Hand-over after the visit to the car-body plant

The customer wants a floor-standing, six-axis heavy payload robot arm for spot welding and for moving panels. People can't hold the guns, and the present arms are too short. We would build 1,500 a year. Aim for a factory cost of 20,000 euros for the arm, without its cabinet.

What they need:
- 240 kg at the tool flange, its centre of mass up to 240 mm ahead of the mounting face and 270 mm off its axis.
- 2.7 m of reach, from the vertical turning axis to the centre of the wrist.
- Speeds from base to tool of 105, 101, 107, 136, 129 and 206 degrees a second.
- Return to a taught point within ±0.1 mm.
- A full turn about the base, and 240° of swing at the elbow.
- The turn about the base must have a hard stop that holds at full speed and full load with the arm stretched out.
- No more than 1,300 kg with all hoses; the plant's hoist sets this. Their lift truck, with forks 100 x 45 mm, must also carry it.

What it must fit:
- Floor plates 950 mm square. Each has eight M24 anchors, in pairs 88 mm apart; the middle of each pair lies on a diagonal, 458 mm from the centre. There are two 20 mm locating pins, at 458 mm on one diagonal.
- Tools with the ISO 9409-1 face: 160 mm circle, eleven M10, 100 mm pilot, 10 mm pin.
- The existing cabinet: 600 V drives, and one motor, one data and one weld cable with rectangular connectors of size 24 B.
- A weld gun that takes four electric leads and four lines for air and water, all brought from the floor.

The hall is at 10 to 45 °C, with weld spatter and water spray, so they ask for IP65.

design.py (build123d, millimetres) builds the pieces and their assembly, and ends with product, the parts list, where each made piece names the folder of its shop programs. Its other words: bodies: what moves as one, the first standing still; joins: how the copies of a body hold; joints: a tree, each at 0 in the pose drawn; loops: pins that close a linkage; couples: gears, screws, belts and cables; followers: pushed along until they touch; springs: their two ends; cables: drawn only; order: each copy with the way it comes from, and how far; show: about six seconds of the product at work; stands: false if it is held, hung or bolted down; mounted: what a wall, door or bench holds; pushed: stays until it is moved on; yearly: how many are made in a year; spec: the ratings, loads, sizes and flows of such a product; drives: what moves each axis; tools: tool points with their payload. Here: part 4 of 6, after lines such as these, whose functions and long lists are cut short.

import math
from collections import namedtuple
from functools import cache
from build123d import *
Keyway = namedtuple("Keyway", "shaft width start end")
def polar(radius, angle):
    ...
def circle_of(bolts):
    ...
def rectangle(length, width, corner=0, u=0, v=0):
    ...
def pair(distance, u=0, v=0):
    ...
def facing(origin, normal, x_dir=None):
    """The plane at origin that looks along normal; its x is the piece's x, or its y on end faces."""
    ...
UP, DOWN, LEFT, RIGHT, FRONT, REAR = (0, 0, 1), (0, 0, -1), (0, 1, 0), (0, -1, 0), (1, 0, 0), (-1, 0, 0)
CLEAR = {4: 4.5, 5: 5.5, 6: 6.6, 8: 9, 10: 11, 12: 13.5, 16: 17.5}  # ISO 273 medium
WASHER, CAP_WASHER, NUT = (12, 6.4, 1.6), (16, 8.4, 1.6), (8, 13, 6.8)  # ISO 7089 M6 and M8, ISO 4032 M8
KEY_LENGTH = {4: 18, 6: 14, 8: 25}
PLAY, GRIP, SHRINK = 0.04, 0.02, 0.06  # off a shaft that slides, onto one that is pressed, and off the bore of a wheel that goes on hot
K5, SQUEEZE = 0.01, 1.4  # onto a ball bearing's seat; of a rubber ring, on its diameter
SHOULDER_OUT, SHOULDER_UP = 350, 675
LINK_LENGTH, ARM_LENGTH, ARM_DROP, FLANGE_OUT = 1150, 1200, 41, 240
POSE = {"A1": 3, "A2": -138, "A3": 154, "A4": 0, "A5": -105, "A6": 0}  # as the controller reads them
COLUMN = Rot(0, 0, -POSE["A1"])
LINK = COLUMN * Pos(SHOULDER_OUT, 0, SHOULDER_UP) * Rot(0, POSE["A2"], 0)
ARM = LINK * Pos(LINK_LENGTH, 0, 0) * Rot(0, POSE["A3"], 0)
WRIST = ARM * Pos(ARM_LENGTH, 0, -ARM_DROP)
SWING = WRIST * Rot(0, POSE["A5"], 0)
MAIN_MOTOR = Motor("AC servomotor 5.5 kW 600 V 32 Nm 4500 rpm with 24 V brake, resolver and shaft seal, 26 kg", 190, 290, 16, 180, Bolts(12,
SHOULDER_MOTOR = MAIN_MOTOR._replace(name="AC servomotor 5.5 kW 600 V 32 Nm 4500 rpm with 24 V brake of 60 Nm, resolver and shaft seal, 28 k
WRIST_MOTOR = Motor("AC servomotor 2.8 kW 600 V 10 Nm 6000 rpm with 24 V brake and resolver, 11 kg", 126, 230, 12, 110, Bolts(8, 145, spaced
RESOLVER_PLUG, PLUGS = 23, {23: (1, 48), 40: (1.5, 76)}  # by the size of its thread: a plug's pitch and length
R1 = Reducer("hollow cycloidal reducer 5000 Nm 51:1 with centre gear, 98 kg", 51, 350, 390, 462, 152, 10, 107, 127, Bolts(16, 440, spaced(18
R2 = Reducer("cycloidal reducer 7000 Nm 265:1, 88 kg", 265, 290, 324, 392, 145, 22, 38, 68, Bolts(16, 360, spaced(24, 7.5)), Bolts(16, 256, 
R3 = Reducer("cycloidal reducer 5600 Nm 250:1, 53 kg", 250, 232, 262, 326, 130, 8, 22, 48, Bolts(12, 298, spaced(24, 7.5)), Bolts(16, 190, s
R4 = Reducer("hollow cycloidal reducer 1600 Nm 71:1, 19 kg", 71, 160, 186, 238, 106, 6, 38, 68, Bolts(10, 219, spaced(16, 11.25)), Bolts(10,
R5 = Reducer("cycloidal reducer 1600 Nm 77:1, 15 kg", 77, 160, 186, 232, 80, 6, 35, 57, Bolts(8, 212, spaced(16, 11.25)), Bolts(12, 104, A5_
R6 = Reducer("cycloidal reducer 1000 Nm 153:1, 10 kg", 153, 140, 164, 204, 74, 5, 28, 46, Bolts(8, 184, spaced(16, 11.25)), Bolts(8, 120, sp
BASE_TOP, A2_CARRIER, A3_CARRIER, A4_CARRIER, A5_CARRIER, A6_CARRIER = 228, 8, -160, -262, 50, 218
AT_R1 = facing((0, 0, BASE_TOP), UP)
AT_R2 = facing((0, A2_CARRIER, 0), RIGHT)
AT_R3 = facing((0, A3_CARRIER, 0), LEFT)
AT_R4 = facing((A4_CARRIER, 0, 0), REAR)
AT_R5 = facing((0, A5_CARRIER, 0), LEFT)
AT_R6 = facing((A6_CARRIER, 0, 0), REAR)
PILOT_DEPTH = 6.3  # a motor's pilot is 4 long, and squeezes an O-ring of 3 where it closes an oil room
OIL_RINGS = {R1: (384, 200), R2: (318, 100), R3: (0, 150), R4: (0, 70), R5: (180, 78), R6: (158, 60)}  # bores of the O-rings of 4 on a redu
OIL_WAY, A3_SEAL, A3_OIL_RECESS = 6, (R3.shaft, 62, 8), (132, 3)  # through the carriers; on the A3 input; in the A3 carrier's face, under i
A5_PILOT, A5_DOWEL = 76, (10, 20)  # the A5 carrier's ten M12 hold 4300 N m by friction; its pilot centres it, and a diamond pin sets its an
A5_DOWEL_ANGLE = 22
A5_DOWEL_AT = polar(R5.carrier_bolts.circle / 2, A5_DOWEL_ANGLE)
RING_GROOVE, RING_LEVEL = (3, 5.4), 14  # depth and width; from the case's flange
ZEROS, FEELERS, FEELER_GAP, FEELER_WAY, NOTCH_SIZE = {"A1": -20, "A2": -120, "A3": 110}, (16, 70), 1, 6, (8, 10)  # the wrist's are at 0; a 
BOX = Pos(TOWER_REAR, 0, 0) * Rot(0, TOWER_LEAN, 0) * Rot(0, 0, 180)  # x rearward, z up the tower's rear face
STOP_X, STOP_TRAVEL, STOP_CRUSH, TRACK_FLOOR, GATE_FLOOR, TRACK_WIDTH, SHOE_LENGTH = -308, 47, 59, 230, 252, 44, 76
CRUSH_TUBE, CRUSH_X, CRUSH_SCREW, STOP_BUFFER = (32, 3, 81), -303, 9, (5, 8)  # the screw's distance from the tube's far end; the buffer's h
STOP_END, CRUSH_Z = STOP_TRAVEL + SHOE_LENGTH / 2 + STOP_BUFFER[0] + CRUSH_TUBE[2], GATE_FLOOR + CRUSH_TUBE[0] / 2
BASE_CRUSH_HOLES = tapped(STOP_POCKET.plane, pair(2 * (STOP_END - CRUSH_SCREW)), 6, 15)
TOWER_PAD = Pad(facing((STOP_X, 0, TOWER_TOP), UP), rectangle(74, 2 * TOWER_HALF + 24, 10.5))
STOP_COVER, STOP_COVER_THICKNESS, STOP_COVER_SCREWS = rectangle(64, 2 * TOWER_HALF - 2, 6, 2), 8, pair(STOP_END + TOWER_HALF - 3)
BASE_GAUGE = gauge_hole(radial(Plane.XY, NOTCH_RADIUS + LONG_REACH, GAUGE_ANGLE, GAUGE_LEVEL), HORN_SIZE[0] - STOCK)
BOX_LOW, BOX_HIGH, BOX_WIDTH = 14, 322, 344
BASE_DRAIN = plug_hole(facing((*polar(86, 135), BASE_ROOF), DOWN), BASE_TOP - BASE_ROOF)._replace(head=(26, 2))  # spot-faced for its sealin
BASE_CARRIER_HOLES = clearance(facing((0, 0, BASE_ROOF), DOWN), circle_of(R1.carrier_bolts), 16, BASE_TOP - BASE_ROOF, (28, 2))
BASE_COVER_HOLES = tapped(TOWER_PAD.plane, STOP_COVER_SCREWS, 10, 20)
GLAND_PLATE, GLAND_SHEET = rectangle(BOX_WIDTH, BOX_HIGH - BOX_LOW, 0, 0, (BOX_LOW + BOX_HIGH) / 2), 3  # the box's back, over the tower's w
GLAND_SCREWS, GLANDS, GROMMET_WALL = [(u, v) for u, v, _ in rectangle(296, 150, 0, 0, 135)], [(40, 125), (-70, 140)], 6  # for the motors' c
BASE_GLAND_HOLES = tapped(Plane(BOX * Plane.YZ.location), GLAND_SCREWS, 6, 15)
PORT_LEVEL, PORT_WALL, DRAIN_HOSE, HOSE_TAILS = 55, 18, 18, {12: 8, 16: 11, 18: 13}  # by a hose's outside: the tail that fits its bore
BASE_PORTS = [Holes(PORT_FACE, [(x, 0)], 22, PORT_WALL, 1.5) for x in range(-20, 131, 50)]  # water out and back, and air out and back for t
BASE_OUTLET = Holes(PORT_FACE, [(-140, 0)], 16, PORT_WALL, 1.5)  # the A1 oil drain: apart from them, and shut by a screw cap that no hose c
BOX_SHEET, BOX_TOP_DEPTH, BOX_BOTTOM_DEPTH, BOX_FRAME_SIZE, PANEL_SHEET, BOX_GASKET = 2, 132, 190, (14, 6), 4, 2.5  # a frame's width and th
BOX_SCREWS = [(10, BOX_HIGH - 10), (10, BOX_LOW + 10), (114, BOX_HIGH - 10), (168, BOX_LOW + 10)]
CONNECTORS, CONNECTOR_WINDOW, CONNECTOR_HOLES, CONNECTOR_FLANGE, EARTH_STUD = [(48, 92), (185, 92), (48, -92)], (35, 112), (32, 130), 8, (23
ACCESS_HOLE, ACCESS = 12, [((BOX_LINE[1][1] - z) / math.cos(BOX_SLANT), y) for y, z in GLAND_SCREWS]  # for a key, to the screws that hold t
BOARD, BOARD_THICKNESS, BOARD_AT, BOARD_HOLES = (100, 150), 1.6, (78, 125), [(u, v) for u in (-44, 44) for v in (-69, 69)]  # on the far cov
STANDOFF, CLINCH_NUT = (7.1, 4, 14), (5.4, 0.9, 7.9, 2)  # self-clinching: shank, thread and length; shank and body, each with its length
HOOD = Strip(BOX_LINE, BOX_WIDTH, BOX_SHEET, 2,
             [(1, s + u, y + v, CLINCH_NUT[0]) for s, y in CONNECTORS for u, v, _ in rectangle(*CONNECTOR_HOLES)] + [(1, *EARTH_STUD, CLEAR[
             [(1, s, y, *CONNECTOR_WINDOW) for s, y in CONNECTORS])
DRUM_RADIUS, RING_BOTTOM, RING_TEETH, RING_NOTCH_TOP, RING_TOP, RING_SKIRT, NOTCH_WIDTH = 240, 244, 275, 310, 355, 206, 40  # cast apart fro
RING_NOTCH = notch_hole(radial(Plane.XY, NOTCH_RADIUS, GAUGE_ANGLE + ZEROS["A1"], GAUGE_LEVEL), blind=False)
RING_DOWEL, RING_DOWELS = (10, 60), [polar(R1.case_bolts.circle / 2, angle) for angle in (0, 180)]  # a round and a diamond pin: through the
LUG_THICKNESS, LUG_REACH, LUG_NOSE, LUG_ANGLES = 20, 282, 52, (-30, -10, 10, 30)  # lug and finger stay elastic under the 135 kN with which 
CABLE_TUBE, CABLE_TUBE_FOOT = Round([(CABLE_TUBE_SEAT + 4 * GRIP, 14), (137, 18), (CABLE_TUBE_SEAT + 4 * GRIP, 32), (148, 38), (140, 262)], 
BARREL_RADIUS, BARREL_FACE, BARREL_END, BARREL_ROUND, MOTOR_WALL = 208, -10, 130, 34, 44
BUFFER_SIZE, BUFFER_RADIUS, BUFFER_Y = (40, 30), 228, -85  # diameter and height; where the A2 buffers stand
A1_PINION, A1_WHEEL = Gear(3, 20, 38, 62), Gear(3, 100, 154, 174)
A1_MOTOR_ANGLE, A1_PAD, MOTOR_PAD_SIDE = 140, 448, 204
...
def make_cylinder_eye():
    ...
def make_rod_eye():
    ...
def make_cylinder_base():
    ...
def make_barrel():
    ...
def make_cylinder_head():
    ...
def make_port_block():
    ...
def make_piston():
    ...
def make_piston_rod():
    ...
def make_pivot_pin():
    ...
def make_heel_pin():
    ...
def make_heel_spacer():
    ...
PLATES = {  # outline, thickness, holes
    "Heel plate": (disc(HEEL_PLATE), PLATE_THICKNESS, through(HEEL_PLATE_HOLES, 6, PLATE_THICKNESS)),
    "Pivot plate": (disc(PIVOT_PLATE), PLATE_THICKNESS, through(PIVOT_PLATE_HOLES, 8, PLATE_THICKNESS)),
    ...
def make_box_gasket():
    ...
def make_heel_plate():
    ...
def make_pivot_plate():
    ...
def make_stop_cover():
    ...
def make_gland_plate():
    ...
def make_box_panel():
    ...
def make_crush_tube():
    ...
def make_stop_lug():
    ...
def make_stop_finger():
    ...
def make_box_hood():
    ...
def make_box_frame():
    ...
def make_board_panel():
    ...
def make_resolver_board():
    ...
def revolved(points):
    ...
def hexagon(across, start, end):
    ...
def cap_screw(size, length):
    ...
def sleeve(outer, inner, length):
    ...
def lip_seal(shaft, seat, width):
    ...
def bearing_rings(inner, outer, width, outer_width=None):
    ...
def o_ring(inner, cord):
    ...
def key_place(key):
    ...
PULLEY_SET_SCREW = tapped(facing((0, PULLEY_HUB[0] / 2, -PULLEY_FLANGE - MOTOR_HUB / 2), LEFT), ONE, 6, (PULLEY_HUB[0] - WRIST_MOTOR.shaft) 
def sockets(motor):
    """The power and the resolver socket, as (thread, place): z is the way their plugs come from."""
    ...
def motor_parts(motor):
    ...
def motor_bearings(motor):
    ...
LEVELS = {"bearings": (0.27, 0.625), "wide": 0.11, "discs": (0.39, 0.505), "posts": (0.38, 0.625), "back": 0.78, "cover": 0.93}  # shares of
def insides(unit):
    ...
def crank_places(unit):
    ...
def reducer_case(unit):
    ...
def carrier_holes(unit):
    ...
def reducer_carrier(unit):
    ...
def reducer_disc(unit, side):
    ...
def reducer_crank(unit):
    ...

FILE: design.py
def reducer_input(unit):
    """The sun gear's shaft, with the end that its drive needs."""
    back, cover = LEVELS["back"] * unit.length + 0.1, LEVELS["cover"] * unit.length - 0.1
    a2_tip, a3_face = A2_CARRIER - MOTOR_WALL + MAIN_MOTOR.shaft_length, A3_MOTOR.origin.Y - A3_CARRIER
    start, end = {R1: (60, A1_WHEEL.start), R2: (-30, cover), R3: (40, a3_face - 6), R4: (30, A4_CARRIER - A4_GEAR_X - SPUR_WIDTH), R5: (BIG_BEVEL.end - A5_CARRIER, cover), R6: (24, A6_CARRIER - CROSS_X - SMALL_BEVEL.end)}[unit]
    with BuildPart() as part:
        add([ring(unit.shaft, unit.hollow, start, end), ring(2 * insides(unit).sun, unit.hollow, back, cover)])
        if unit is R1:
            add(ring(A1_WHEEL.module * (A1_WHEEL.teeth + 2), unit.hollow, A1_WHEEL.start, A1_WHEEL.end))
            cut_teeth(A1_WHEEL)
        elif unit in (R2, R3):
            socket = (start, a2_tip + 2) if unit is R2 else (a3_face - MAIN_MOTOR.shaft_length - 2, end)
            add([ring(MAIN_MOTOR.shaft, 0, *socket), hub_keyway(MAIN_MOTOR.shaft, MAIN_MOTOR.key, *socket)], mode=Mode.SUBTRACT)
            if unit is R3:  # waisted where the wrist's drive tubes pass
                add(ring(unit.shaft + 2, 36, unit.length + 4, socket[0] - 12), mode=Mode.SUBTRACT)
        else:
            key = {R4: Keyway(A4_GEAR_SEAT, 14, end, end + SPUR_WIDTH), R5: Keyway(MIDDLE, 8, start - 1 - KEY_LENGTH[8], start - 1), R6: Keyway(12, 4, end + 1, end + 1 + KEY_LENGTH[4])}[unit]
            add([ring(key.shaft, unit.hollow, *((MITRE_RECESS - A5_CARRIER, start) if unit is R5 else (end, end + 22))), key_solid(key)])
    return part.part


@cache
def reducer_parts(unit):
    s = insides(unit)
    return {"case": reducer_case(unit), "carrier": reducer_carrier(unit), "front disc": reducer_disc(unit, 1), "rear disc": reducer_disc(unit, -1), "crankshaft": reducer_crank(unit),
            "bearing": sleeve(2 * s.inner, 2 * (s.inner - s.race), LEVELS["wide"] * unit.length), "seal": sleeve(2 * s.inner + 8 + SQUEEZE, unit.carrier, 8), "input": reducer_input(unit)}


# ---------------------------------------------------------------- bought: counterbalance, buffers, connectors and hose fittings
def accumulator():
    """0.95 litre diaphragm accumulator: the M18 x 1.5 stud points to -z."""
    with BuildPart() as part:
        revolve(sketch([(4, -14), (9, -14), (9, 0), (16, 0), (16, 22), (46, 26, 22), (64, 72, 60), (64, 144, 60), (46, 190, 22), (14, 194), (14, 208, 3), (0, 208), (0, 186), (43, 184, 18), (58, 142, 54), (58, 74, 54), (43, 32, 18), (4, 30)], Plane.XZ))
        add(hexagon(36, 4, 18))
        add(ring(8, 0, 0, 20), mode=Mode.SUBTRACT)
    return part.part


def gauge_case():
    """A 63 mm gauge with its stem at the back, and its pointer at 120 bar."""
    with BuildPart() as part:
        add(spun([(0, -12), (8, -12), (8, 0), (11, 0), (11, 16), (31.5, 16, 3), (31.5, 44, 1), (26.5, 44), (26.5, 43), (28, 43), (28, 40), (3, 40), (3, 44), (0, 44)]))
        add(Rot(0, 0, 225 - 270 * 120 / 400) * prism([(-8, -1.4), (21, -0.4), (21, 0.4), (-8, 1.4)], Plane.XY.offset(43.2), 0.8))
    return part.part


def gauge_dial():
    """A tick for each 20 bar, and a long one for each 100."""
    with BuildPart() as part:
        add(ring(56, 6.4, 40, 43))
        add([Rot(0, 0, 225 - 270 * bar / 400) * prism(rectangle(long, 0.8, 0, 25 - long / 2), Plane.XY.offset(42.6), 1) for bar in range(0, 401, 20) for long in [3 if bar % 100 else 6]], mode=Mode.SUBTRACT)
    return part.part


def bursting_disc():
    """Its plug, bored up to the disc; beyond it the oil passes a throttle of 0.8, so the arm loses its support slowly."""
    with BuildPart() as part:
        add([ring(16, 0, -12, 2), hexagon(22, 2, 14)])
        add([ring(6, 0, -12, 4), ring(6, 0, 5, 11), ring(0.8, 0, 11, 14)], mode=Mode.SUBTRACT)
    return part.part


def groove_ring(groove, face):
    """A ring that fills a groove (floor, start, width), and reaches to this diameter."""
    floor, _, width = groove
    return sleeve(max(floor, face), min(floor, face), width - 0.2)


def slit(band):
    """A plastic ring, cut so that it opens over the lands beside its groove."""
    with BuildPart() as part:
        add(band)
        add(prism(rectangle(BORE, 2, 0, BORE / 2), Plane.XY, band.bounding_box().max.Z), mode=Mode.SUBTRACT)
    return part.part


def bellows():
    """Its folds stack over the head's nose as the rod runs in."""
    length, folds, nose, lip = EYE_DISTANCE - ROD_EYE.reach - BELLOWS_REAR, 20, HEAD_NOSE / 2, (ROD - SQUEEZE) / 2
    wall = [(nose + 1.5 + 10 * (k % 2), 5 + (length - 8) * k / (2 * folds)) for k in range(2 * folds + 1)]
    with BuildPart() as part:
        revolve(sketch([(nose + 3, 0), *((r + 2.5, z) for r, z in wall), (nose + 4, length), (lip, length), (lip, length - 7), (lip + 3, length - 7), (lip + 3, length - 2), (nose, length - 2), *wall[::-1],
                        (nose - SQUEEZE / 2, 4), (nose - SQUEEZE / 2, 0)], Plane.XZ))
        with BuildSketch(Plane.XY.offset(length)), PolarLocations(BELLOWS_VENT_CIRCLE / 2, 4):
            Circle(BELLOWS_VENT / 2)
        extrude(amount=-3, mode=Mode.SUBTRACT)
    return part.part


def lock_nut():
    outer, width, slot, depth = LOCK_NUT
    with BuildPart() as part:
        revolve(sketch([(BARREL_SIZE / 2, 0), (outer / 2 - 4, 0), (outer / 2, 2.5), (outer / 2, width), (BARREL_SIZE / 2, width)], Plane.XZ))
        with BuildSketch(), PolarLocations(outer / 2, 4, 45):
            Rectangle(2 * depth, slot)
        extrude(amount=width, mode=Mode.SUBTRACT)
    return part.part


def breather():
    """A filter under a hood; its stud points to -z."""
    with BuildPart() as part:
        add([ring(10, 0, -7, 0), hexagon(14, 0, 5), spun([(0, 5), (8, 5), (8, 17, 3), (0, 17)])])
        add(ring(5, 0, -7, 12), mode=Mode.SUBTRACT)
    return part.part


def fill_coupling():
    with BuildPart() as part:
        add([ring(16, 0, -12, 2), hexagon(22, 2, 10), spun([(0, 10), (10, 10), (10, 34, 3), (0, 34)])])
    return part.part


def grommet(inner, hole, length, sheet=0):
    """Its flange lies on z = 0, and its neck is pushed into the hole below; behind a sheet it has a bead."""
    neck, bead = (hole + SQUEEZE) / 2, [(hole / 2 + 2.5, -sheet - 2), (hole / 2 + 2.5, -sheet), ((hole + SQUEEZE) / 2, -sheet)]
    return revolved([(inner / 2, -length), (hole / 2 - 0.5, -length), *(bead if sheet else [(neck, 3 - length)]), (neck, 0), (hole / 2 + 5, 0), (hole / 2 + 5, 4, 1.5), (inner / 2, 4, 3 * bool(inner))])


def rubber_buffer():
    return revolved([(0, -12), (4, -12), (4, 0), (BUFFER_SIZE[0] / 2, 0), (BUFFER_SIZE[0] / 2, BUFFER_SIZE[1], 4), (0, BUFFER_SIZE[1])])


def a5_buffer():
    (outer, height), (size, length) = A5_BUFFER, A5_BUFFER_STUD
    return revolved([(0, -length), (size / 2, -length), (size / 2, 0), (outer / 2, 0), (outer / 2, height, 1.5), (0, height)])


def stop_buffer():
    """Its stem is pushed into a crush tube, below z = 0."""
    (head, stem), outer, inner = STOP_BUFFER, CRUSH_TUBE[0] / 2, CRUSH_TUBE[0] / 2 - CRUSH_TUBE[1]
    return revolved([(0, -stem), (inner - 0.5, -stem), (inner + SQUEEZE / 4, 2 - stem), (inner + SQUEEZE / 4, 0), (outer - 0.5, 0), (outer - 0.5, head, 2), (0, head)])


def zeroing_cartridge(pin):
    """With its feeler pin drawn back, and its cap on."""
    with BuildPart() as part:
        add([spun([(0, -pin), (2, 2 - pin), (2, -11), (5, -11), (5, 0), (0, 0)]), Rot(0, 0, 30) * hexagon(13, 0, 5), ring(12, 0, 5, 15)])
    return part.part


def connector():
    """A bulkhead housing of size 24 B with its hood and a blind gland on; the panel is z = 0."""
    with BuildPart() as part:
        extrude(sketch(rectangle(43, 140, 4)), CONNECTOR_FLANGE)
        add([prism(rectangle(43, 120, 5), Plane.XY, 30), prism(rectangle(32, 108, 3), Plane.XY.offset(-12), 12), drafted(rectangle(47, 120, 9), Plane.XY.offset(30), 76, 3)])
        fillet(part.faces().sort_by(Axis.Z)[-1].edges(), 4)
        add([hexagon(34, 100, 116), spun([(0, 116), (15, 116), (15, 128, 5), (0, 128)])])
        add([prism(rectangle(54, 5, 1, 0, y), Plane.XY.offset(14), 26) for y in (-42, 42)])
        add([Pos(u, v) * ring(CLEAR[4], 0, 0, CONNECTOR_FLANGE) for u, v, _ in rectangle(*CONNECTOR_HOLES)], mode=Mode.SUBTRACT)
    return part.part


def clinch_nut():
    shank, depth, body, height = CLINCH_NUT
    return revolved([(2, -depth), (shank / 2, -depth), (shank / 2, 0), (body / 2, 0), (body / 2, height), (2, height)])


def standoff():
    shank, size, length = STANDOFF
    return revolved([(0, 0), ((shank + GRIP) / 2, 0), ((shank + GRIP) / 2, length), (size / 2, length), (size / 2, PANEL_SHEET), (0, PANEL_SHEET)])

def bulkhead_coupling(hose):
    """Its hose tail points to -z."""
    tail = HOSE_TAILS[hose]
    with BuildPart() as part:
        add([spun([(0, -40), (tail / 2, -40), (tail / 2, -16), (11, -16), (11, 0), (10, 10), (10, 34, 2), (0, 34)]), hexagon(27, 0, 10)])
        add(ring(tail - 2.5, 0, -40, 34), mode=Mode.SUBTRACT)
    return part.part


def drain_outlet():
    """Its hose tail points to -z; a hexagon cap is screwed on outside."""
    with BuildPart() as part:
        add([ring(HOSE_TAILS[DRAIN_HOSE], 0, -40, -16), ring(16, 0, -16, 12), hexagon(22, 0, 7), hexagon(19, 10, 22)])
        add(ring(9, 0, -40, 18), mode=Mode.SUBTRACT)
    return part.part


def drain_nipple():
    with BuildPart() as part:
        add([ring(16, 0, -10, 0), ring(21, 0, 0, 1.5), hexagon(19, 1.5, 9), ring(HOSE_TAILS[DRAIN_HOSE], 0, 9, 28)])
        add(ring(9, 0, -10, 28), mode=Mode.SUBTRACT)
    return part.part


def hose_ring(foot):
    """A hinged system holder for a 70 hose, along x, with the heads of its two rivets; its foot is added by the caller."""
    with BuildPart() as part:
        add([spun([(44, -18), (58, -18, 6), (58, 18, 6), (44, 18)], Plane.YZ), *foot,
             *(spun([(0, 56), (5, 56), (5, 61, 2.5), (0, 61)], facing((0, 0, 0), (0, *polar(1, angle)))) for angle in (30, 150))])
        add(ring(88, 0, -30, 30, Plane.YZ), mode=Mode.SUBTRACT)
    return part.part


def hose_holder():
    ears = prism(rectangle(36, HOLDER_SPAN + 24, 10), Plane.XY.offset(-HOLDER_HEIGHT), HOLDER_FOOT)
    return hose_ring([ears.cut(*(Pos(u, v, -HOLDER_HEIGHT) * ring(9, 0, 0, HOLDER_FOOT) for u, v in pair(HOLDER_SPAN))), prism(rectangle(32, 84, 4), Plane.XY.offset(-HOLDER_HEIGHT), 34), prism(rectangle(24, 20, 4), Plane.XY.offset(50), 16)])


def wrist_holder():
    return hose_ring([ring(28, 0, HOLDER_BLOCK_AT + 10 - WRIST_HOLDER_AT, -50), prism(rectangle(36, 60, 4), Plane.XY.offset(HOLDER_BLOCK_AT + HOLDER_BLOCK[0] / 2 - WRIST_HOLDER_AT), 42), prism(rectangle(30, 30, 4), Plane.XY.offset(50), 30)])


def hose_sleeve():
    return revolved([(36, -34), (41, -34), (46, -22, 3), (46, -18), (44, -18), (44, 18), (46, 18), (44, 62, 4), (36, 62)])


def trumpet():
    return revolved([(36, 18), (44, 18), (44, -18), (50, -18), (48, -70, 80), (58, -116, 4), (52, -122, 2), (40, -74, 80), (36, -30)])


def lead_cap():
    return revolved([(26, 18), (54, 18), (48, 48, 20), (30, 58, 3), (26, 58)])


def tube_collar():
    """End piece of the retraction tube, along x from its mouth; ribs run up to the bead round the tube."""
    drop, half, cheek = RETRACTOR_Z - RAIL_TOP, RAIL[0] / 2, RAIL[0] / 2 + COLLAR_CHEEK
    saddle = prism([(-cheek, -RAIL[1]), (-half, -RAIL[1]), (-half, 0), (half, 0), (half, -RAIL[1]), (cheek, -RAIL[1]), (cheek, 10, 6), (-cheek, 10, 6)], facing((COLLAR_FOOT - 15, 0, -drop), FRONT), 30)
    with BuildPart() as part:
        add([spun([(0, 0), (48, 0, 4), (56, 20, 20), (69, 44, 14), (69, COLLAR_LENGTH - 22), (74, COLLAR_LENGTH - 19, 5), (74, COLLAR_LENGTH, 5), (0, COLLAR_LENGTH)], Plane.YZ), prism(rectangle(30, 66, 5, COLLAR_FOOT), Plane.XY.offset(-drop), drop - 20), saddle,
             *(prism(rectangle(30, 12, 3, 72), Plane.XY.offset(side * 73 - 5), 10) for side in (1, -1)),
             *(Rot(angle, 0, 0) * slab([(10, 45), (10, 54, 3), (42, 73, 12), (COLLAR_LENGTH - 10, 73), (COLLAR_LENGTH - 10, 66), (44, 60)], -2.5, 2.5) for angle in (-110, -65, -25, 25, 65, 110))])
        add(spun([(0, -1), (42, -1), (37, 16), (37, COLLAR_LENGTH - COLLAR_SOCKET), (RETRACTOR[0] / 2, COLLAR_LENGTH - COLLAR_SOCKET), (RETRACTOR[0] / 2, COLLAR_LENGTH), (0, COLLAR_LENGTH)], Plane.YZ), mode=Mode.SUBTRACT)
        add(ring(CLEAR[8], 0, -cheek, cheek, facing((COLLAR_FOOT, 0, -drop - RAIL[1] / 2), LEFT)), mode=Mode.SUBTRACT)
    return part.part


def conduit_clamp():
    with BuildPart() as part:
        add([Pos(0, 0, CLAMP_HEIGHT) * ring(66, 0, -13, 13, Plane.YZ), prism(rectangle(40, 66, 6, 0, -22), Plane.XY, CLAMP_TAB)])
        add([Pos(0, 0, CLAMP_HEIGHT) * ring(CONDUIT + 2, 0, -30, 30, Plane.YZ), *(Pos(u, v) * ring(CLEAR[5], 0, 0, CLAMP_TAB) for u, v in CLAMP_HOLES)], mode=Mode.SUBTRACT)
    return part.part


def clip_ring(size):
    """Where the ring of a cable clip lies, from its screw; the cables run along x."""
    return Pos(0, size / 2 + 12, size / 2 + 3)


def cable_clip(size):
    with BuildPart() as part:
        add([clip_ring(size) * ring(size + 5, 0, -CLIP_WIDTH / 2, CLIP_WIDTH / 2, Plane.YZ), prism(rectangle(CLIP_WIDTH - 1, size / 2 + 20, 3, 0, size / 4 + 2), Plane.XY, CLIP_TAB)])
        add([clip_ring(size) * ring(size, 0, -CLIP_WIDTH, CLIP_WIDTH, Plane.YZ), ring(CLEAR[6], 0, 0, CLIP_TAB)], mode=Mode.SUBTRACT)
    return part.part


def media_coupler():
    """The plug block that joins the two lengths of the dress pack; it hangs under z = 0."""
    with BuildPart() as part:
        extrude(sketch(rectangle(96, 84, 10)), 78, DOWN)
        fillet(part.faces().sort_by(Axis.Z)[0].edges(), 8)
        add([Pos(u, v) * ring(8, 0, -20, 0) for u, v in pair(44)], mode=Mode.SUBTRACT)
    return part.part


# ---------------------------------------------------------------- places
def spot(normal, x=0, y=0, z=0, turn=0):
    """A place whose z looks along normal, turned about it."""
    return facing((x, y, z), normal).location * Rot(0, 0, turn)


def lift(z):
    return Pos(0, 0, z)


def on_pad(plane, turn=0):
    """A motor's place: its shaft points into the pad."""
    return plane.location * Rot(0, 0, turn) * Rot(180, 0, 0)


def at(frame, holes, grip=0):
    """The places of screws that hold something of this thickness on these holes."""
    return [frame * place for place in places(holes, -grip)]


UNITS = {  # reducer; place and body of its carrier; place and body of its case
    "A1": (R1, AT_R1.location, "base", COLUMN * AT_R1.location, "column"),
    "A2": (R2, COLUMN * Pos(SHOULDER_OUT, 0, SHOULDER_UP) * AT_R2.location, "column", LINK * AT_R2.location, "link arm"),
    "A3": (R3, LINK * Pos(LINK_LENGTH, 0, 0) * AT_R3.location, "link arm", ARM * AT_R3.location, "forearm"),
    "A4": (R4, WRIST * AT_R4.location, "wrist", WRIST * AT_R4.location, "forearm"),
    "A5": (R5, WRIST * AT_R5.location, "wrist", SWING * AT_R5.location, "swing"),
    "A6": (R6, SWING * AT_R6.location, "flange", SWING * AT_R6.location, "swing")}
CARRIER, CASE = ({axis: unit[k] for axis, unit in UNITS.items()} for k in (1, 3))

# Gears stand tooth in gap; each shaft carries its keys and pins at its +x.
LINES = [ARM * spot(FRONT, z=z - ARM_DROP, turn=turn) for z, turn in ((SHAFT_OFFSET, meshing(SPUR_WHEEL.teeth, SPUR_PINION_TEETH, 90)), (-SHAFT_OFFSET, meshing(SPUR_WHEEL.teeth, SPUR_PINION_TEETH, -90)), (0, 0))]
CENTRE_LINE = WRIST * spot(FRONT)
BIG_HALF_TOOTH, SMALL_HALF_TOOTH = 180 / BIG_BEVEL.teeth, 180 / SMALL_BEVEL.teeth
beside_gear = lambda turn, direction: meshing(SIDE_GEAR.teeth, SIDE_GEAR.teeth, direction - turn) + turn
IDLER_TURN = beside_gear(SMALL_HALF_TOOTH + POSE["A5"], IDLER_ANGLE)
SIDE_TURN, IDLER_LINE = beside_gear(IDLER_TURN, -IDLER_ANGLE), SWING * spot(RIGHT, IDLER_AT[0], 0, IDLER_AT[1])
CARTRIDGES = [WRIST * spot(RIGHT), SWING * spot(RIGHT, CROSS_X)]
CROSS_LINES = [place * Rot(0, 0, turn) for place, turn in zip(CARTRIDGES, (SMALL_HALF_TOOTH, SIDE_TURN))]
INPUTS = {**CASE, "A2": CARRIER["A2"], "A5": CARRIER["A5"] * Rot(0, 0, BIG_HALF_TOOTH), "A6": CASE["A6"] * Rot(0, 0, SIDE_TURN - SMALL_HALF_TOOTH)}
MAIN_MOTORS = [COLUMN * on_pad(A1_MOTOR), COLUMN * on_pad(A2_MOTOR, 90), ARM * on_pad(A3_MOTOR, -90)]
MAIN_ROTORS = [COLUMN * on_pad(A1_MOTOR, meshing(A1_WHEEL.teeth, A1_PINION.teeth, A1_MOTOR_ANGLE) - A1_MOTOR_ANGLE), COLUMN * on_pad(A2_MOTOR), ARM * on_pad(A3_MOTOR)]
SMALL_MOTORS = [ARM * on_pad(plane, turn) for plane, turn in zip(WRIST_MOTORS, (0, 90, 0))]
SMALL_ROTORS = [LINES[0] * lift(ARM_REAR), LINES[1] * lift(ARM_REAR), SMALL_MOTORS[2]]
MOTOR_PLUGS = [[(body, size, frame * place) for size, place in sockets(motor)]
               for body, frame, motor in zip(("column", "column", *["forearm"] * 4), MAIN_MOTORS + SMALL_MOTORS, [MAIN_MOTOR, SHOULDER_MOTOR, MAIN_MOTOR] + [WRIST_MOTOR] * 3)]
SLIDE_PLACE, STUB_PLACE = ARM * ARM_SLIDE_PAD.plane.location, ARM * ARM_STUB.plane.location * lift(-PULLEY_STUB.outside[1][1])
BELT_COVER_PLACE = ARM * HATCH.location * lift(COVER_GASKET[1])
PULLEYS = [LINES[2] * lift(PULLEY_REAR), SMALL_ROTORS[2] * lift(PULLEY_REAR - ARM_REAR)]
HOUSING, FLANGE = CENTRE_LINE * lift(CASE_REAR), SWING * spot(FRONT, FLANGE_REAR)
SIDE_COVER, A5_CAP = SWING * COVER_PLANE.location * lift(COVER_GASKET[1]), CASE["A5"] * lift(R5.flange_to)
CRUSH_PLACES = [Plane((CRUSH_X, side * STOP_END, CRUSH_Z), UP, (0, -side, 0)).location for side in (-1, 1)]
DRAIN_PLACE, = places(BASE_DRAIN)
ADAPTER, CLAMP = FLANGE * lift(FLANGE_LENGTH), SWING * spot(FRONT, ARM_LEVEL - CLAMP_RING_THICKNESS / 2, turn=ARM_ANGLE)
HOLDER_ARM = CLAMP * lift(CLAMP_RING_THICKNESS / 2)
ARM_BLOCK = HOLDER_ARM * Pos(HOLDER_BLOCK_AT, 0, -7)
WRIST_HOLDER = HOLDER_ARM * Pos(WRIST_HOLDER_AT, 0, 0) * Rot(0, 90, 0) * Rot(0, 0, 180)
LEAD_MOUTH = WRIST_HOLDER * spot(FRONT)

CYLINDER = BALANCE * Plane((0, 0, 0), UP, FRONT).location
PIVOT_PLACE, HEEL_PLACE = COLUMN * COLUMN_PIVOT.plane.location * lift(-PIVOT_SHAFT.outside[0][1]), LINK * LINK_HEEL.plane.location
PIVOT_PLATE_PLACE = PIVOT_PLACE * lift(PIVOT_SHAFT.outside[1][1] + CYLINDER_EYE.bearing[2])
EYE_CENTRES = [BALANCE * spot(RIGHT), BALANCE * spot(RIGHT, EYE_DISTANCE, turn=180)]
BLOCKS = [BALANCE * Rot(turn, 0, 0) * Pos(PORT_X, 0, HEAD_FLAT) for turn in (0, 180)]
BLOCK_PORTS = [block * BLOCK_HOLES[3].plane.location * Rot(turn, 0, 0) * lift(turn and BLOCK[1]) for block in BLOCKS for turn in (0, 180)]

PANEL_FACE = BOX_WIDTH / 2 + WASHER[2] + PANEL_SHEET
both_sides = lambda outer, thickness: [BOX * spot(RIGHT, y=y) for y in (thickness - outer, outer)]
FRAME_PLACES, GASKET_PLACES, PANELS = both_sides(BOX_WIDTH / 2, BOX_FRAME_SIZE[1]), both_sides((BOX_WIDTH + WASHER[2] + BOX_GASKET) / 2, BOX_GASKET), both_sides(PANEL_FACE, PANEL_SHEET)
PANEL_SCREWS = [BOX * spot((0, side, 0), x, side * PANEL_FACE, z) for side in (-1, 1) for x, z in BOX_SCREWS]
SOCKETS = [BOX * strip_leg(HOOD, 1, *place).location * lift(BOX_SHEET / 2) for place in CONNECTORS]
EARTH = BOX * strip_leg(HOOD, 1, *EARTH_STUD).location * lift(BOX_SHEET / 2)
BOARD_PLACE = BOX * spot(LEFT, BOARD_AT[0], STANDOFF[2] - PANEL_FACE, BOARD_AT[1])
GLAND_PLACES = [BASE_GLAND_HOLES.plane.location * Pos(u, v, GLAND_SHEET) for u, v in GLANDS]
INSIDE_HOOD = lift(-BOX_SHEET) * Rot(180, 0, 0)

RAIL_PLACE, RETRACTOR_LINE = ARM * Pos(0, RAIL_Y, RAIL_Z), ARM * spot(FRONT, RETRACTOR_ENDS[0] + COLLAR_LENGTH - COLLAR_SOCKET, RAIL_Y, RETRACTOR_Z)
FAR_STRIP = RAIL_PLACE * Pos(FAR_HOLDER_X, 0, RAIL[1]) * Rot(0, 0, 90)
COLUMN_STRIP = COLUMN * Rot(0, 0, BRACKET_ANGLE)
CABLE_PLATE_PLACE, SIDE_PLATE_PLACE = LINK * LINK_PLATE_HOLES.plane.location, RAIL_PLACE * RAIL_PLATE_HOLES.plane.location


def on_strip(frame, strip):
    """The place of the hose holder that stands on a bracket's last two holes."""
    leg, along, *_ = strip.holes[-1]
    return frame * strip_leg(strip, leg, along - HOLDER_SPAN / 2).location * lift(strip.thickness / 2 + HOLDER_HEIGHT) * Rot(0, 0, -90)


HOLDERS = [("column", on_strip(COLUMN_STRIP, COLUMN_BRACKET)), *(("link arm", LINK * spot(RIGHT, x, HOSE_PAD_Y - HOLDER_HEIGHT)) for x in HOSE_PADS),
           ("forearm", SIDE_PLATE_PLACE * lift(SIDE_PLATE_THICKNESS + HOLDER_HEIGHT) * Rot(0, 0, 180)), ("forearm", on_strip(FAR_STRIP, FAR_BRACKET))]
CONDUIT_CLAMPS = [("column", COLUMN * COLUMN_CLAMP), ("link arm", CABLE_PLATE_PLACE * Pos(*CABLE_PLATE_CLAMP, CABLE_PLATE_THICKNESS)), ("forearm", RAIL_PLACE * RAIL_CLAMP_HOLES.plane.location)]
CABLE_CLIPS = list(zip((36, 36, 30, 30, 26, 20), (RAIL_PLACE * RAIL_CLIP_HOLE.plane.location, *(ARM * hole.plane.location for hole in ARM_CLIP_HOLES),
                                                 BELT_COVER_PLACE * Pos(*COVER_CLIP, PLATE_THICKNESS) * Rot(0, 0, 90))))  # each takes what is left of the bundle
CLIP_SIZES = sorted({size for size, _ in CABLE_CLIPS})
CONDUIT_RINGS = [(body, place * lift(CLAMP_HEIGHT)) for body, place in CONDUIT_CLAMPS]


def case_screws(axis):
    """On the carrier's side of a reducer's flange."""
    unit = UNITS[axis][0]
    return [CASE[axis] * Pos(u, v, unit.flange_from) * Rot(180, 0, 0) for u, v in circle_of(unit.case_bolts)]


def ring_screws(under_lug):
    return [COLUMN * spot(DOWN, *polar(R1.case_bolts.circle / 2, angle), RING_TEETH - under_lug * LUG_THICKNESS) for angle in R1.case_bolts.angles if under_lug == (angle in [a % 360 for a in LUG_ANGLES])]


def holder_screws(*numbers):
    return [HOLDERS[k][1] * Pos(u, v, HOLDER_FOOT - HOLDER_HEIGHT) for k in numbers for u, v in pair(HOLDER_SPAN)]


def motor_screws(motor, *frames):
    return [frame * Pos(u, v, -motor.plate) * Rot(180, 0, 0) for frame in frames for u, v in circle_of(motor.bolts)]


def strip_screws(frame, strip, holes):
    return [frame * strip_leg(strip, *hole[:3]).location * lift(strip.thickness / 2) for hole in holes]


Screws = namedtuple("Screws", "body size length places")
SCREWS = {  # ISO 4762: 12.9 and tightened to full torque at the reducers, two diameters deep or more in the heat-treated aluminium; the others 8.8 and locked with adhesive
    "A1 carrier screw": Screws("base", 16, 65, at(Pos(), BASE_CARRIER_HOLES)),
    "Stop cover screw": Screws("base", 10, 25, at(Pos(), BASE_COVER_HOLES, STOP_COVER_THICKNESS)),
    "Crush tube screw": Screws("base", 6, 45, at(Pos(), BASE_CRUSH_HOLES, CRUSH_TUBE[0])),
    "Gland plate screw": Screws("base", 6, 16, at(Pos(), BASE_GLAND_HOLES, GLAND_SHEET)),
    "Panel screw": Screws("base", 6, 12, PANEL_SCREWS),
    "Connector screw": Screws("base", 4, 12, [socket * Pos(u, v, CONNECTOR_FLANGE) for socket in SOCKETS for u, v, _ in rectangle(*CONNECTOR_HOLES)]),
    "Earth stud": Screws("base", 8, 25, [EARTH * INSIDE_HOOD]),
    "Board screw": Screws("base", 4, 8, [BOARD_PLACE * Pos(u, v, BOARD_THICKNESS) for u, v in BOARD_HOLES]),
    "A1 case screw": Screws("column", 16, 100, ring_screws(False)),
    "Stop lug screw": Screws("column", 16, 120, ring_screws(True)),
    "A2 carrier screw": Screws("column", 16, 65, at(COLUMN, COLUMN_CARRIER_HOLES)),
    "Column motor screw": Screws("column", 12, 30, motor_screws(MAIN_MOTOR, *MAIN_MOTORS[:2])),
    "Pivot plate screw": Screws("column", 8, 20, [PIVOT_PLATE_PLACE * Pos(u, v, PLATE_THICKNESS) for u, v in PIVOT_PLATE_HOLES]),
    "Column bracket screw": Screws("column", 8, 16, strip_screws(COLUMN_STRIP, COLUMN_BRACKET, COLUMN_BRACKET.holes[:2])),
    "Column holder screw": Screws("column", 8, 30, holder_screws(0)),
    "Column clamp screw": Screws("column", 5, 12, at(COLUMN, COLUMN_CLAMP_HOLES, CLAMP_TAB)),
    "A2 case screw": Screws("link arm", 16, 55, case_screws("A2")),
    "A3 carrier screw": Screws("link arm", 16, 50, at(LINK, LINK_HEAD_HOLES)),
    "Heel plate screw": Screws("link arm", 6, 16, at(LINK, LINK_HEEL_HOLES, PLATE_THICKNESS)),
    "Cable plate screw": Screws("link arm", 6, 16, at(LINK, LINK_PLATE_HOLES, CABLE_PLATE_THICKNESS)),
    "Link clamp screw": Screws("link arm", 5, 10, [CONDUIT_CLAMPS[1][1] * Pos(u, v, CLAMP_TAB) for u, v in CLAMP_HOLES]),
    "Link holder screw": Screws("link arm", 8, 25, holder_screws(1, 2)),
    "A3 case screw": Screws("forearm", 12, 50, case_screws("A3")),
    "A3 motor screw": Screws("forearm", 12, 35, motor_screws(MAIN_MOTOR, MAIN_MOTORS[2])),
    "Wrist motor screw": Screws("forearm", 8, 25, motor_screws(WRIST_MOTOR, *SMALL_MOTORS[:2])),
    "A6 motor screw": Screws("forearm", 8, 20, motor_screws(WRIST_MOTOR, SMALL_MOTORS[2])),
    "Slide screw": Screws("forearm", 6, 25, at(ARM, ARM_SLIDE_HOLES, SLIDE_THICKNESS + WASHER[2])),
    "Stub screw": Screws("forearm", 6, 20, at(ARM, ARM_STUB_HOLES, STUB_FLANGE[2])),
    "Belt cover screw": Screws("forearm", 6, 20, at(BELT_COVER_PLACE, PLATES["Belt cover"][2])),
    "Belt draw screw": Screws("forearm", 5, 25, at(BELT_COVER_PLACE, PLATES["Belt cover"][3])),
    "Clip screw": Screws("forearm", 6, 16, [place * lift(CLIP_TAB) for _, place in CABLE_CLIPS[:-1]]),
    "Cover clip screw": Screws("forearm", 6, 10, [CABLE_CLIPS[-1][1] * lift(CLIP_TAB)]),
    "A4 case screw": Screws("forearm", 10, 190, case_screws("A4")),
    "Rear rail screw": Screws("forearm", 8, 40, at(RAIL_PLACE, RAIL_PAD_HOLES)[:2]),
    "Front rail screw": Screws("forearm", 8, 55, at(RAIL_PLACE, RAIL_PAD_HOLES)[2:]),
    "Coupler screw": Screws("forearm", 8, 40, at(RAIL_PLACE, RAIL_COUPLER_HOLES)),
    "Collar screw": Screws("forearm", 8, 25, [place for holes in RAIL_SIDE_HOLES for place in at(RAIL_PLACE, holes, COLLAR_CHEEK)]),
    "Far bracket screw": Screws("forearm", 8, 20, at(RAIL_PLACE, RAIL_BRACKET_HOLES, FAR_BRACKET.thickness)),
    "Far holder screw": Screws("forearm", 8, 30, holder_screws(4)),
    "Side plate screw": Screws("forearm", 8, 25, at(RAIL_PLACE, RAIL_PLATE_HOLES, SIDE_PLATE_THICKNESS)),
    "Side holder screw": Screws("forearm", 8, 20, holder_screws(3)),
    "Rail clamp screw": Screws("forearm", 5, 16, at(RAIL_PLACE, RAIL_CLAMP_HOLES, CLAMP_TAB)),
    "A4 carrier screw": Screws("wrist", 10, 40, at(WRIST, BODY_FLANGE_HOLES)),
    "A5 carrier screw": Screws("wrist", 12, 70, at(CARRIER["A5"], carrier_holes(R5))),
    "Wrist cartridge screw": Screws("wrist", 5, 45, at(CARTRIDGES[0] * lift(CARTRIDGE_AT), CARTRIDGE_HOLES)),
    "Swing cartridge screw": Screws("swing", 5, 45, at(CARTRIDGES[1] * lift(CARTRIDGE_AT), CARTRIDGE_HOLES)),
    "A5 case screw": Screws("swing", 8, 55, at(A5_CAP, CAP_HOLES, CAP_WASHER[2])),
    "A6 case screw": Screws("swing", 8, 35, case_screws("A6")),
    "Side cover screw": Screws("swing", 6, 20, at(SIDE_COVER, COVER_HOLES)),

    "Flange screw": Screws("flange", 8, 30, at(FLANGE, FLANGE_HOLES[0])),
    "Block screw": Screws("flange", 16, 20, at(ARM_BLOCK, HOLDER_BLOCK_HOLES[0], 3.5)),  # its tip bears on the rod
    "Adapter screw": Screws("flange", 6, 25, at(ADAPTER, ADAPTER_HOLES[0])),
    "Clamp ring screw": Screws("flange", 8, 35, at(CLAMP, CLAMP_RING_HOLES[1])),
    "Port block screw": Screws("cylinder", 6, 90, [place for block in BLOCKS for place in at(block, BLOCK_HOLES[0])])}


def screws(name):
    group = SCREWS[name]
    return [place * cap_screw(group.size, group.length) for place in group.places]


# Small bought parts: the body and the place of each copy.
LINE_BODIES, CROSS_BODIES = ("A4 line", "A5 line", "A6 line"), ("first cross shaft", "second cross shaft")
SMALL_PARTS = {
    "Standoff": [("base", BOARD_PLACE * Pos(u, v, -STANDOFF[2])) for u, v in BOARD_HOLES],
    "Clinch nut": [("base", socket * Pos(u, v) * INSIDE_HOOD) for socket in SOCKETS for u, v, _ in rectangle(*CONNECTOR_HOLES)],
    "Blind grommet": [("base", BOX * strip_leg(HOOD, 1, *place).location * lift(BOX_SHEET / 2)) for place in ACCESS],
    "Conduit grommet": [("base", place) for place in GLAND_PLACES],
    "Bulkhead coupling": [("base", *places(BASE_PORTS[k])) for k in (0, 1, 3)],
    "Large bulkhead coupling": [("base", *places(BASE_PORTS[2]))],
    "Nut": [("base", EARTH), *((HOLDERS[k][0], place * lift(-HOLDER_FOOT - strip.thickness) * Rot(180, 0, 0)) for k, strip in ((0, COLUMN_BRACKET), (4, FAR_BRACKET)) for place in holder_screws(k)),
            ("base", EARTH * lift(NUT[2]))],  # the last clamps the earth lead's lug
    "Buffer": [*(("column", COLUMN * seat.location) for seat in A2_BUFFERS), *(("forearm", ARM * seat.location) for seat in A3_BUFFERS)],
    "A5 buffer": [("wrist", WRIST * seat.plane.location) for seat in BODY_BUFFER_SEATS],
    "Oil plug": [(body, frame * hole.plane.location * lift(-1)) for body, frame, holes in (
        ("column", COLUMN, [COLUMN_PLUG]), ("link arm", LINK, LINK_PLUGS), ("forearm", HOUSING, HOUSING_PLUGS), ("wrist", WRIST, BODY_PLUGS), ("swing", SWING, SWING_PLUGS), ("forearm", ARM, [ARM_BELT_PORT])) for hole in holes],
    "Fill coupling": [("cylinder", port) for port in BLOCK_PORTS[1::2]],
    "Stop buffer": [("base", place * lift(CRUSH_TUBE[2])) for place in CRUSH_PLACES],
    "Motor seal": [("column", frame * lift((4 + PILOT_DEPTH) / 2)) for frame in MAIN_MOTORS[:2]],
    "Cable bush": [("base", place) for place in (spot(DOWN, z=CABLE_TUBE_FOOT), lift(CABLE_TUBE_FOOT + CABLE_TUBE.outside[-1][1]))],
    "Washer": [("forearm", place) for place in at(ARM, ARM_SLIDE_HOLES, SLIDE_THICKNESS)] + [("base", place * lift(-PANEL_SHEET - WASHER[2])) for place in PANEL_SCREWS],
    "Cap washer": [("swing", place) for place in at(A5_CAP, CAP_HOLES)],
    "Zeroing cartridge": [(body, frame * hole.plane.location) for body, frame, hole in (("column", COLUMN, COLUMN_GAUGE), ("wrist", WRIST, BODY_GAUGE), ("flange", FLANGE, FLANGE_GAUGE))],
    "Long zeroing cartridge": [("forearm", ARM * ARM_GAUGE.plane.location), ("swing", A5_CAP * CAP_GAUGE.plane.location), ("base", BASE_GAUGE.plane.location)],
    **{name: [("column", COLUMN * Pos(u, v, RING_NOTCH_TOP))] for name, (u, v) in zip(("Ring dowel", "Ring diamond pin"), RING_DOWELS)},
    "Notch pin": [(body, frame * hole.plane.location * lift(-NOTCH_SIZE[1])) for body, frame, hole in (("column", COLUMN, RING_NOTCH), ("link arm", LINK, LINK_NOTCH), ("wrist", WRIST, BODY_NOTCH))],
    "A5 dowel": [("wrist", CARRIER["A5"] * Pos(*A5_DOWEL_AT, A5_DOWEL[1] / 2) * Rot(0, 0, A5_DOWEL_ANGLE) * Rot(180, 0, 0))],
    **{f"Plug M{size}": [(body, place) for both in MOTOR_PLUGS for body, thread_size, place in both if thread_size == size] for size in PLUGS},
    **{name: [("forearm", HOUSING * Pos(u, v, -NOSE_DOWEL[1] / 2))] for name, (u, v) in zip(("Nose dowel", "Nose diamond pin"), NOSE_DOWELS)},
    "Tube pin": [(body, line * place) for place in (spot(FRONT, -TUBE[0] / 2, 0, TUBE_FRONT - PIN_FROM_END), spot(LEFT, 0, -TUBE[0] / 2, TUBE_REAR + PIN_FROM_END)) for body, line in zip(LINE_BODIES, LINES)],
    "Key 8": [("middle shaft", CENTRE_LINE * lift(MIDDLE_REAR) * key_place(key)) for key in MIDDLE_KEYS],
    "Key 6": [("A6 line", LINES[2] * lift(PULLEY_SHAFT_REAR) * key_place(PULLEY_KEY))],
    "Key 4": [("inner shaft", CENTRE_LINE * lift(INNER_REAR) * key_place(INNER_KEY)), *((body, line * lift(SHAFT_NOSE) * key_place(key)) for body, line in zip(CROSS_BODIES, CROSS_LINES) for key in CROSS_KEYS)],
    "Circlip 30": [("middle shaft", CENTRE_LINE * lift(x + 0.05)) for x in CLIP_GROOVES],
    "Circlip 12": [*((body, line * lift(SHAFT_NOSE + z + 0.05)) for z in (CROSS_CLIP, NOSE_LAND) for body, line in zip(CROSS_BODIES, CROSS_LINES)), ("inner shaft", CENTRE_LINE * lift(INNER_REAR + INNER_CLIP + 0.05)),
                   ("swing", IDLER_LINE * lift(IDLER_PIN_AT + IDLER_CLIP + 0.05))],
    "Shim": [(body, line * lift(z)) for z in (SMALL_BEVEL.end, CARTRIDGE_AT + CARTRIDGE_LENGTH) for body, line in zip(CROSS_BODIES, CROSS_LINES)],
    "Pulley set screw": [("A6 rotor", PULLEYS[1] * PULLEY_SET_SCREW.plane.location * lift(10 - PULLEY_SET_SCREW.depth))],
    "Pinion set screw": [("A1 rotor", MAIN_ROTORS[0] * lift(A1_PINION_AT) * A1_PINION_SET_SCREW.plane.location)],
    "Needle bearing": [("middle shaft", CENTRE_LINE * lift(MIDDLE_REAR + INNER_SEAL[2]))],
    "Inner shaft seal": [("middle shaft", CENTRE_LINE * lift(MIDDLE_REAR))],
    "Middle shaft seal": [("forearm", HOUSING * lift(14))],
    "Pinion seal": [("forearm", line * lift(ARM_END + 15)) for line in LINES[:2]],
    "Swing seal": [("swing", CARTRIDGES[0] * lift(-GEAR_FLOOR - 24))],
    "A3 input seal": [("forearm", CASE["A3"] * lift(R3.length - A3_SEAL[2] - 0.5))],
    "Port seal": [("cylinder", block * lift(0.75)) for block in BLOCKS],
    "Hose holder": HOLDERS,
    "Hose sleeve": [(body, place * spot(FRONT)) for body, place in HOLDERS],
    **{f"Cable clip {size}": [("forearm", place) for bundle, place in CABLE_CLIPS if bundle == size] for size in CLIP_SIZES},
    "Conduit clamp": CONDUIT_CLAMPS}
BEARINGS = {  # bore, outside, width; for each the body of its inner ring, that of its outer ring, and its place
    "6004": ((20, 42, 12), [*((body, "forearm", line * lift(ARM_END + x)) for body, line in zip(LINE_BODIES[:2], LINES) for x in (0, 12 + BEARING_GAP)), ("forearm", "A6 line", LINES[2] * lift(PULLEY_REAR))]),
    "6906": (MIDDLE_BEARING, [("middle shaft", body, CENTRE_LINE * lift(x - MIDDLE_BEARING[2])) for body, x in (("forearm", CASE_REAR + 12), ("wrist", REAR_BEARING_X), ("wrist", FRONT_BEARING_X))]),
    "6805": (MITRE_BEARING, [("inner shaft", "middle shaft", CENTRE_LINE * lift(-SMALL_BEVEL.end))]),
    "6001": ((12, 28, 8), [*((shaft, body, place * lift(CARTRIDGE_AT + z)) for shaft, body, place in zip(CROSS_BODIES, ("wrist", "swing"), CARTRIDGES) for z in (0, CARTRIDGE_LENGTH - 8)),
                           *(("swing", "idler", IDLER_LINE * lift(SIDE_GEAR_AT + SIDE_GEAR.start + z)) for z in (0, 8))]),
    "6814": ((70, 90, 10), [("wrist", "swing", CARTRIDGES[0] * lift(-GEAR_FLOOR - SWING_BEARING.bores[0][1]))]),
    "GE45": (CYLINDER_EYE.bearing, [("column", "cylinder", EYE_CENTRES[0] * lift(-CYLINDER_EYE.bearing[2] / 2))]),
    "GE35": (ROD_EYE.bearing, [("link arm", "rod", EYE_CENTRES[1] * lift(-ROD_EYE.bearing[2] / 2))])}


def small(name, piece):
    return [place * piece for _, place in SMALL_PARTS[name]]


def rings(name, outer):
    sizes, seats = BEARINGS[name]
    piece = bearing_rings(*sizes)[outer]
    return [place * piece for *_, place in seats]


def reducer(axis, part):
    """The copies of one part of a reducer."""
    unit, carrier, _, case, _ = UNITS[axis]
    level = lambda share: lift(share * unit.length)
    spots = {"case": [case], "carrier": [carrier], "front disc": [carrier * level(LEVELS["discs"][0])], "rear disc": [carrier * level(LEVELS["discs"][1])], "crankshaft": [carrier * place for place in crank_places(unit)],
             "bearing": [case * level(share) for share in LEVELS["bearings"]], "seal": [case * lift(unit.nose)], "input": [INPUTS[axis]]}
    return [place * reducer_parts(unit)[part] for place in spots[part]]


def case_seal(axis):
    unit = UNITS[axis][0]
    return CASE[axis] * lift(unit.flange_to + RING_LEVEL) * o_ring(OIL_RINGS[unit][0], 4)


def carrier_seal(axis):
    return CARRIER[axis] * lift(RING_GROOVE[0] / 2) * o_ring(OIL_RINGS[UNITS[axis][0]][1], 4)


def motors(motor, part):
    """The copies of one part of the motors of a kind."""
    frames, rotors = {MAIN_MOTOR: (MAIN_MOTORS[::2], MAIN_ROTORS[::2]), SHOULDER_MOTOR: (MAIN_MOTORS[1:2], MAIN_ROTORS[1:2]), WRIST_MOTOR: (SMALL_MOTORS, SMALL_ROTORS)}[motor]
    inside = {"bearing": motor_bearings(motor), "resolver": [lift(18 - motor.length)]}.get(part, [Pos()])
    return [frame * place * motor_parts(motor)[part] for frame in (rotors if part == "rotor" else frames) for place in inside]


if __name__ == "__main__":
    assembly = Compound(children=[
        Pos() * make_base(),  # Base-1
        lift(CABLE_TUBE_FOOT) * make_cable_tube(),  # Cable tube-1
        Pos(STOP_X, 0, TRACK_FLOOR + 0.1) * make_stop_finger(),  # Stop finger-1
        lift(CABLE_TUBE_FOOT + 16) * o_ring(137, 3),  # Tube seat seal-1
        TOWER_PAD.plane.location * make_stop_cover(),  # Stop cover-1
        *[place * make_crush_tube() for place in CRUSH_PLACES],  # Crush tube
        BASE_GLAND_HOLES.plane.location * make_gland_plate(),  # Gland plate-1
        DRAIN_PLACE * drain_nipple(),  # Drain nipple-1
        places(BASE_OUTLET)[0] * drain_outlet(),  # Drain outlet-1
        case_seal("A1"),  # A1 case seal-1
        case_seal("A2"),  # A2 case seal-1
        case_seal("A5"),  # A5 case seal-1
        case_seal("A6"),  # A6 case seal-1
        carrier_seal("A1"),  # A1 carrier seal-1
        carrier_seal("A2"),  # A2 carrier seal-1
        carrier_seal("A3"),  # A3 carrier seal-1
        carrier_seal("A4"),  # A4 carrier seal-1
        carrier_seal("A5"),  # A5 carrier seal-1
        carrier_seal("A6"),  # A6 carrier seal-1
        BOX * make_box_hood(),  # Box hood-1
        *[place * make_box_frame() for place in FRAME_PLACES],  # Box frame
        *[place * make_box_gasket() for place in GASKET_PLACES],  # Box gasket
        PANELS[0] * make_board_panel(),  # Board panel-1
        PANELS[1] * make_box_panel(),  # Box panel-1
        SOCKETS[0] * connector(),  # Motor connector-1
        SOCKETS[1] * connector(),  # Data connector-1
        SOCKETS[2] * connector(),  # Weld connector-1
        BOARD_PLACE * make_resolver_board(),  # Resolver board-1
        COLUMN * make_notched_ring(),  # Notched ring-1
        COLUMN * lift(RING_TEETH - LUG_THICKNESS) * make_stop_lug(),  # Stop lug-1
        COLUMN * make_column(),  # Column-1
        COLUMN * lift(COLUMN_SEAL.plane.origin.Z + 2) * lip_seal(140, 160, 12),  # Cable tube seal-1
        MAIN_ROTORS[0] * lift(A1_PINION_AT) * make_a1_pinion(),  # A1 pinion-1
        PIVOT_PLACE * make_pivot_pin(),  # Pivot pin-1
        PIVOT_PLATE_PLACE * make_pivot_plate(),  # Pivot plate-1
        LINK * make_link_arm(),  # Link arm-1
        LINK * LINK_CORE_HOLE.plane.location * grommet(0, LINK_CORE_HOLE.bores[0][0], 10),  # Core hole cap-1
        HEEL_PLACE * lift(-LINK_HEEL.bores[0][1] + 0.1) * make_heel_pin(),  # Heel pin-1
        *[EYE_CENTRES[1] * Rot(turn, 0, 0) * lift(ROD_EYE.bearing[2] / 2) * make_heel_spacer() for turn in (0, 180)],  # Heel spacer
        HEEL_PLACE * make_heel_plate(),  # Heel plate-1
        EYE_CENTRES[0] * lift(-CYLINDER_EYE.width / 2) * make_cylinder_eye(),  # Cylinder eye-1
        CYLINDER * lift(BASE_REAR) * make_cylinder_base(),  # Cylinder base-1
        CYLINDER * lift(BASE_REAR) * BREATHER[0].plane.location * breather(),  # Breather-1
        CYLINDER * lift(BASE_REAR + CYLINDER_BASE.outside[-1][1]) * lock_nut(),  # Lock nut-1
        CYLINDER * lift(BARREL_REAR) * make_barrel(),  # Barrel-1
        CYLINDER * lift(BARREL_REAR + BARREL_SEAL[1]) * slit(sleeve(SPIGOT_SEAT - PLAY, BARREL_SEAL[0], BACK_UP)),  # Back-up ring-1
        CYLINDER * lift(BARREL_REAR + (BARREL_SEAL[1] + BACK_UP + BARREL_SEAL[2]) / 2) * o_ring(BARREL_SEAL[0], 2.5),  # Barrel seal-1
        CYLINDER * lift(HEAD_REAR) * make_cylinder_head(),  # Cylinder head-1

        *[place * make_port_block() for place in BLOCKS],  # Port block
        *[place * BLOCK_HOLES[2].plane.location * accumulator() for place in BLOCKS],  # Accumulator
        BLOCK_PORTS[0] * gauge_case(),  # Gauge case-1
        BLOCK_PORTS[0] * gauge_dial(),  # Gauge dial-1
        BLOCK_PORTS[2] * bursting_disc(),  # Bursting disc-1
        CYLINDER * lift(ROD_REAR) * make_piston(),  # Piston-1
        CYLINDER * lift(ROD_REAR + PISTON_SEAL[1] + 0.1) * groove_ring(PISTON_SEAL, BORE + SQUEEZE),  # Piston seal-1
        *[CYLINDER * lift(ROD_REAR + band[1] + 0.1) * slit(groove_ring(band, BORE - PLAY)) for band in GUIDE_BANDS],  # Guide band
        CYLINDER * lift(ROD_REAR + ROD_THREAD - 2) * o_ring(STUD_RELIEF, 2.5),  # Thread seal-1
        CYLINDER * lift(HEAD_REAR + STEP_SEAL[1] + 0.1) * groove_ring(STEP_SEAL, ROD - SQUEEZE),  # Rod seal-1
        CYLINDER * lift(HEAD_REAR + ROD_CUP[1] + 0.1) * groove_ring(ROD_CUP, ROD - SQUEEZE),  # Rod cup-1
        CYLINDER * lift(HEAD_REAR + ROD_BUSH[1]) * sleeve(ROD_BUSH[0] + GRIP, ROD + PLAY + GRIP, ROD_BUSH[2]),  # Rod bush-1
        CYLINDER * lift(ROD_REAR) * make_piston_rod(),  # Piston rod-1
        EYE_CENTRES[1] * lift(-ROD_EYE.width / 2) * make_rod_eye(),  # Rod eye-1
        CYLINDER * lift(BELLOWS_REAR) * bellows(),  # Bellows-1
        ARM * make_forearm(),  # Forearm-1
        *[line * lift(TUBE_REAR) * make_drive_tube() for line in LINES],  # Drive tube
        *[line * lift(COUPLING_REAR) * make_coupling() for line in LINES[:2]],  # Coupling
        LINES[2] * lift(PULLEY_SHAFT_REAR) * make_pulley_shaft(),  # Pulley shaft-1
        STUB_PLACE * make_pulley_stub(),  # Pulley stub-1
        SLIDE_PLACE * make_motor_slide(),  # Motor slide-1
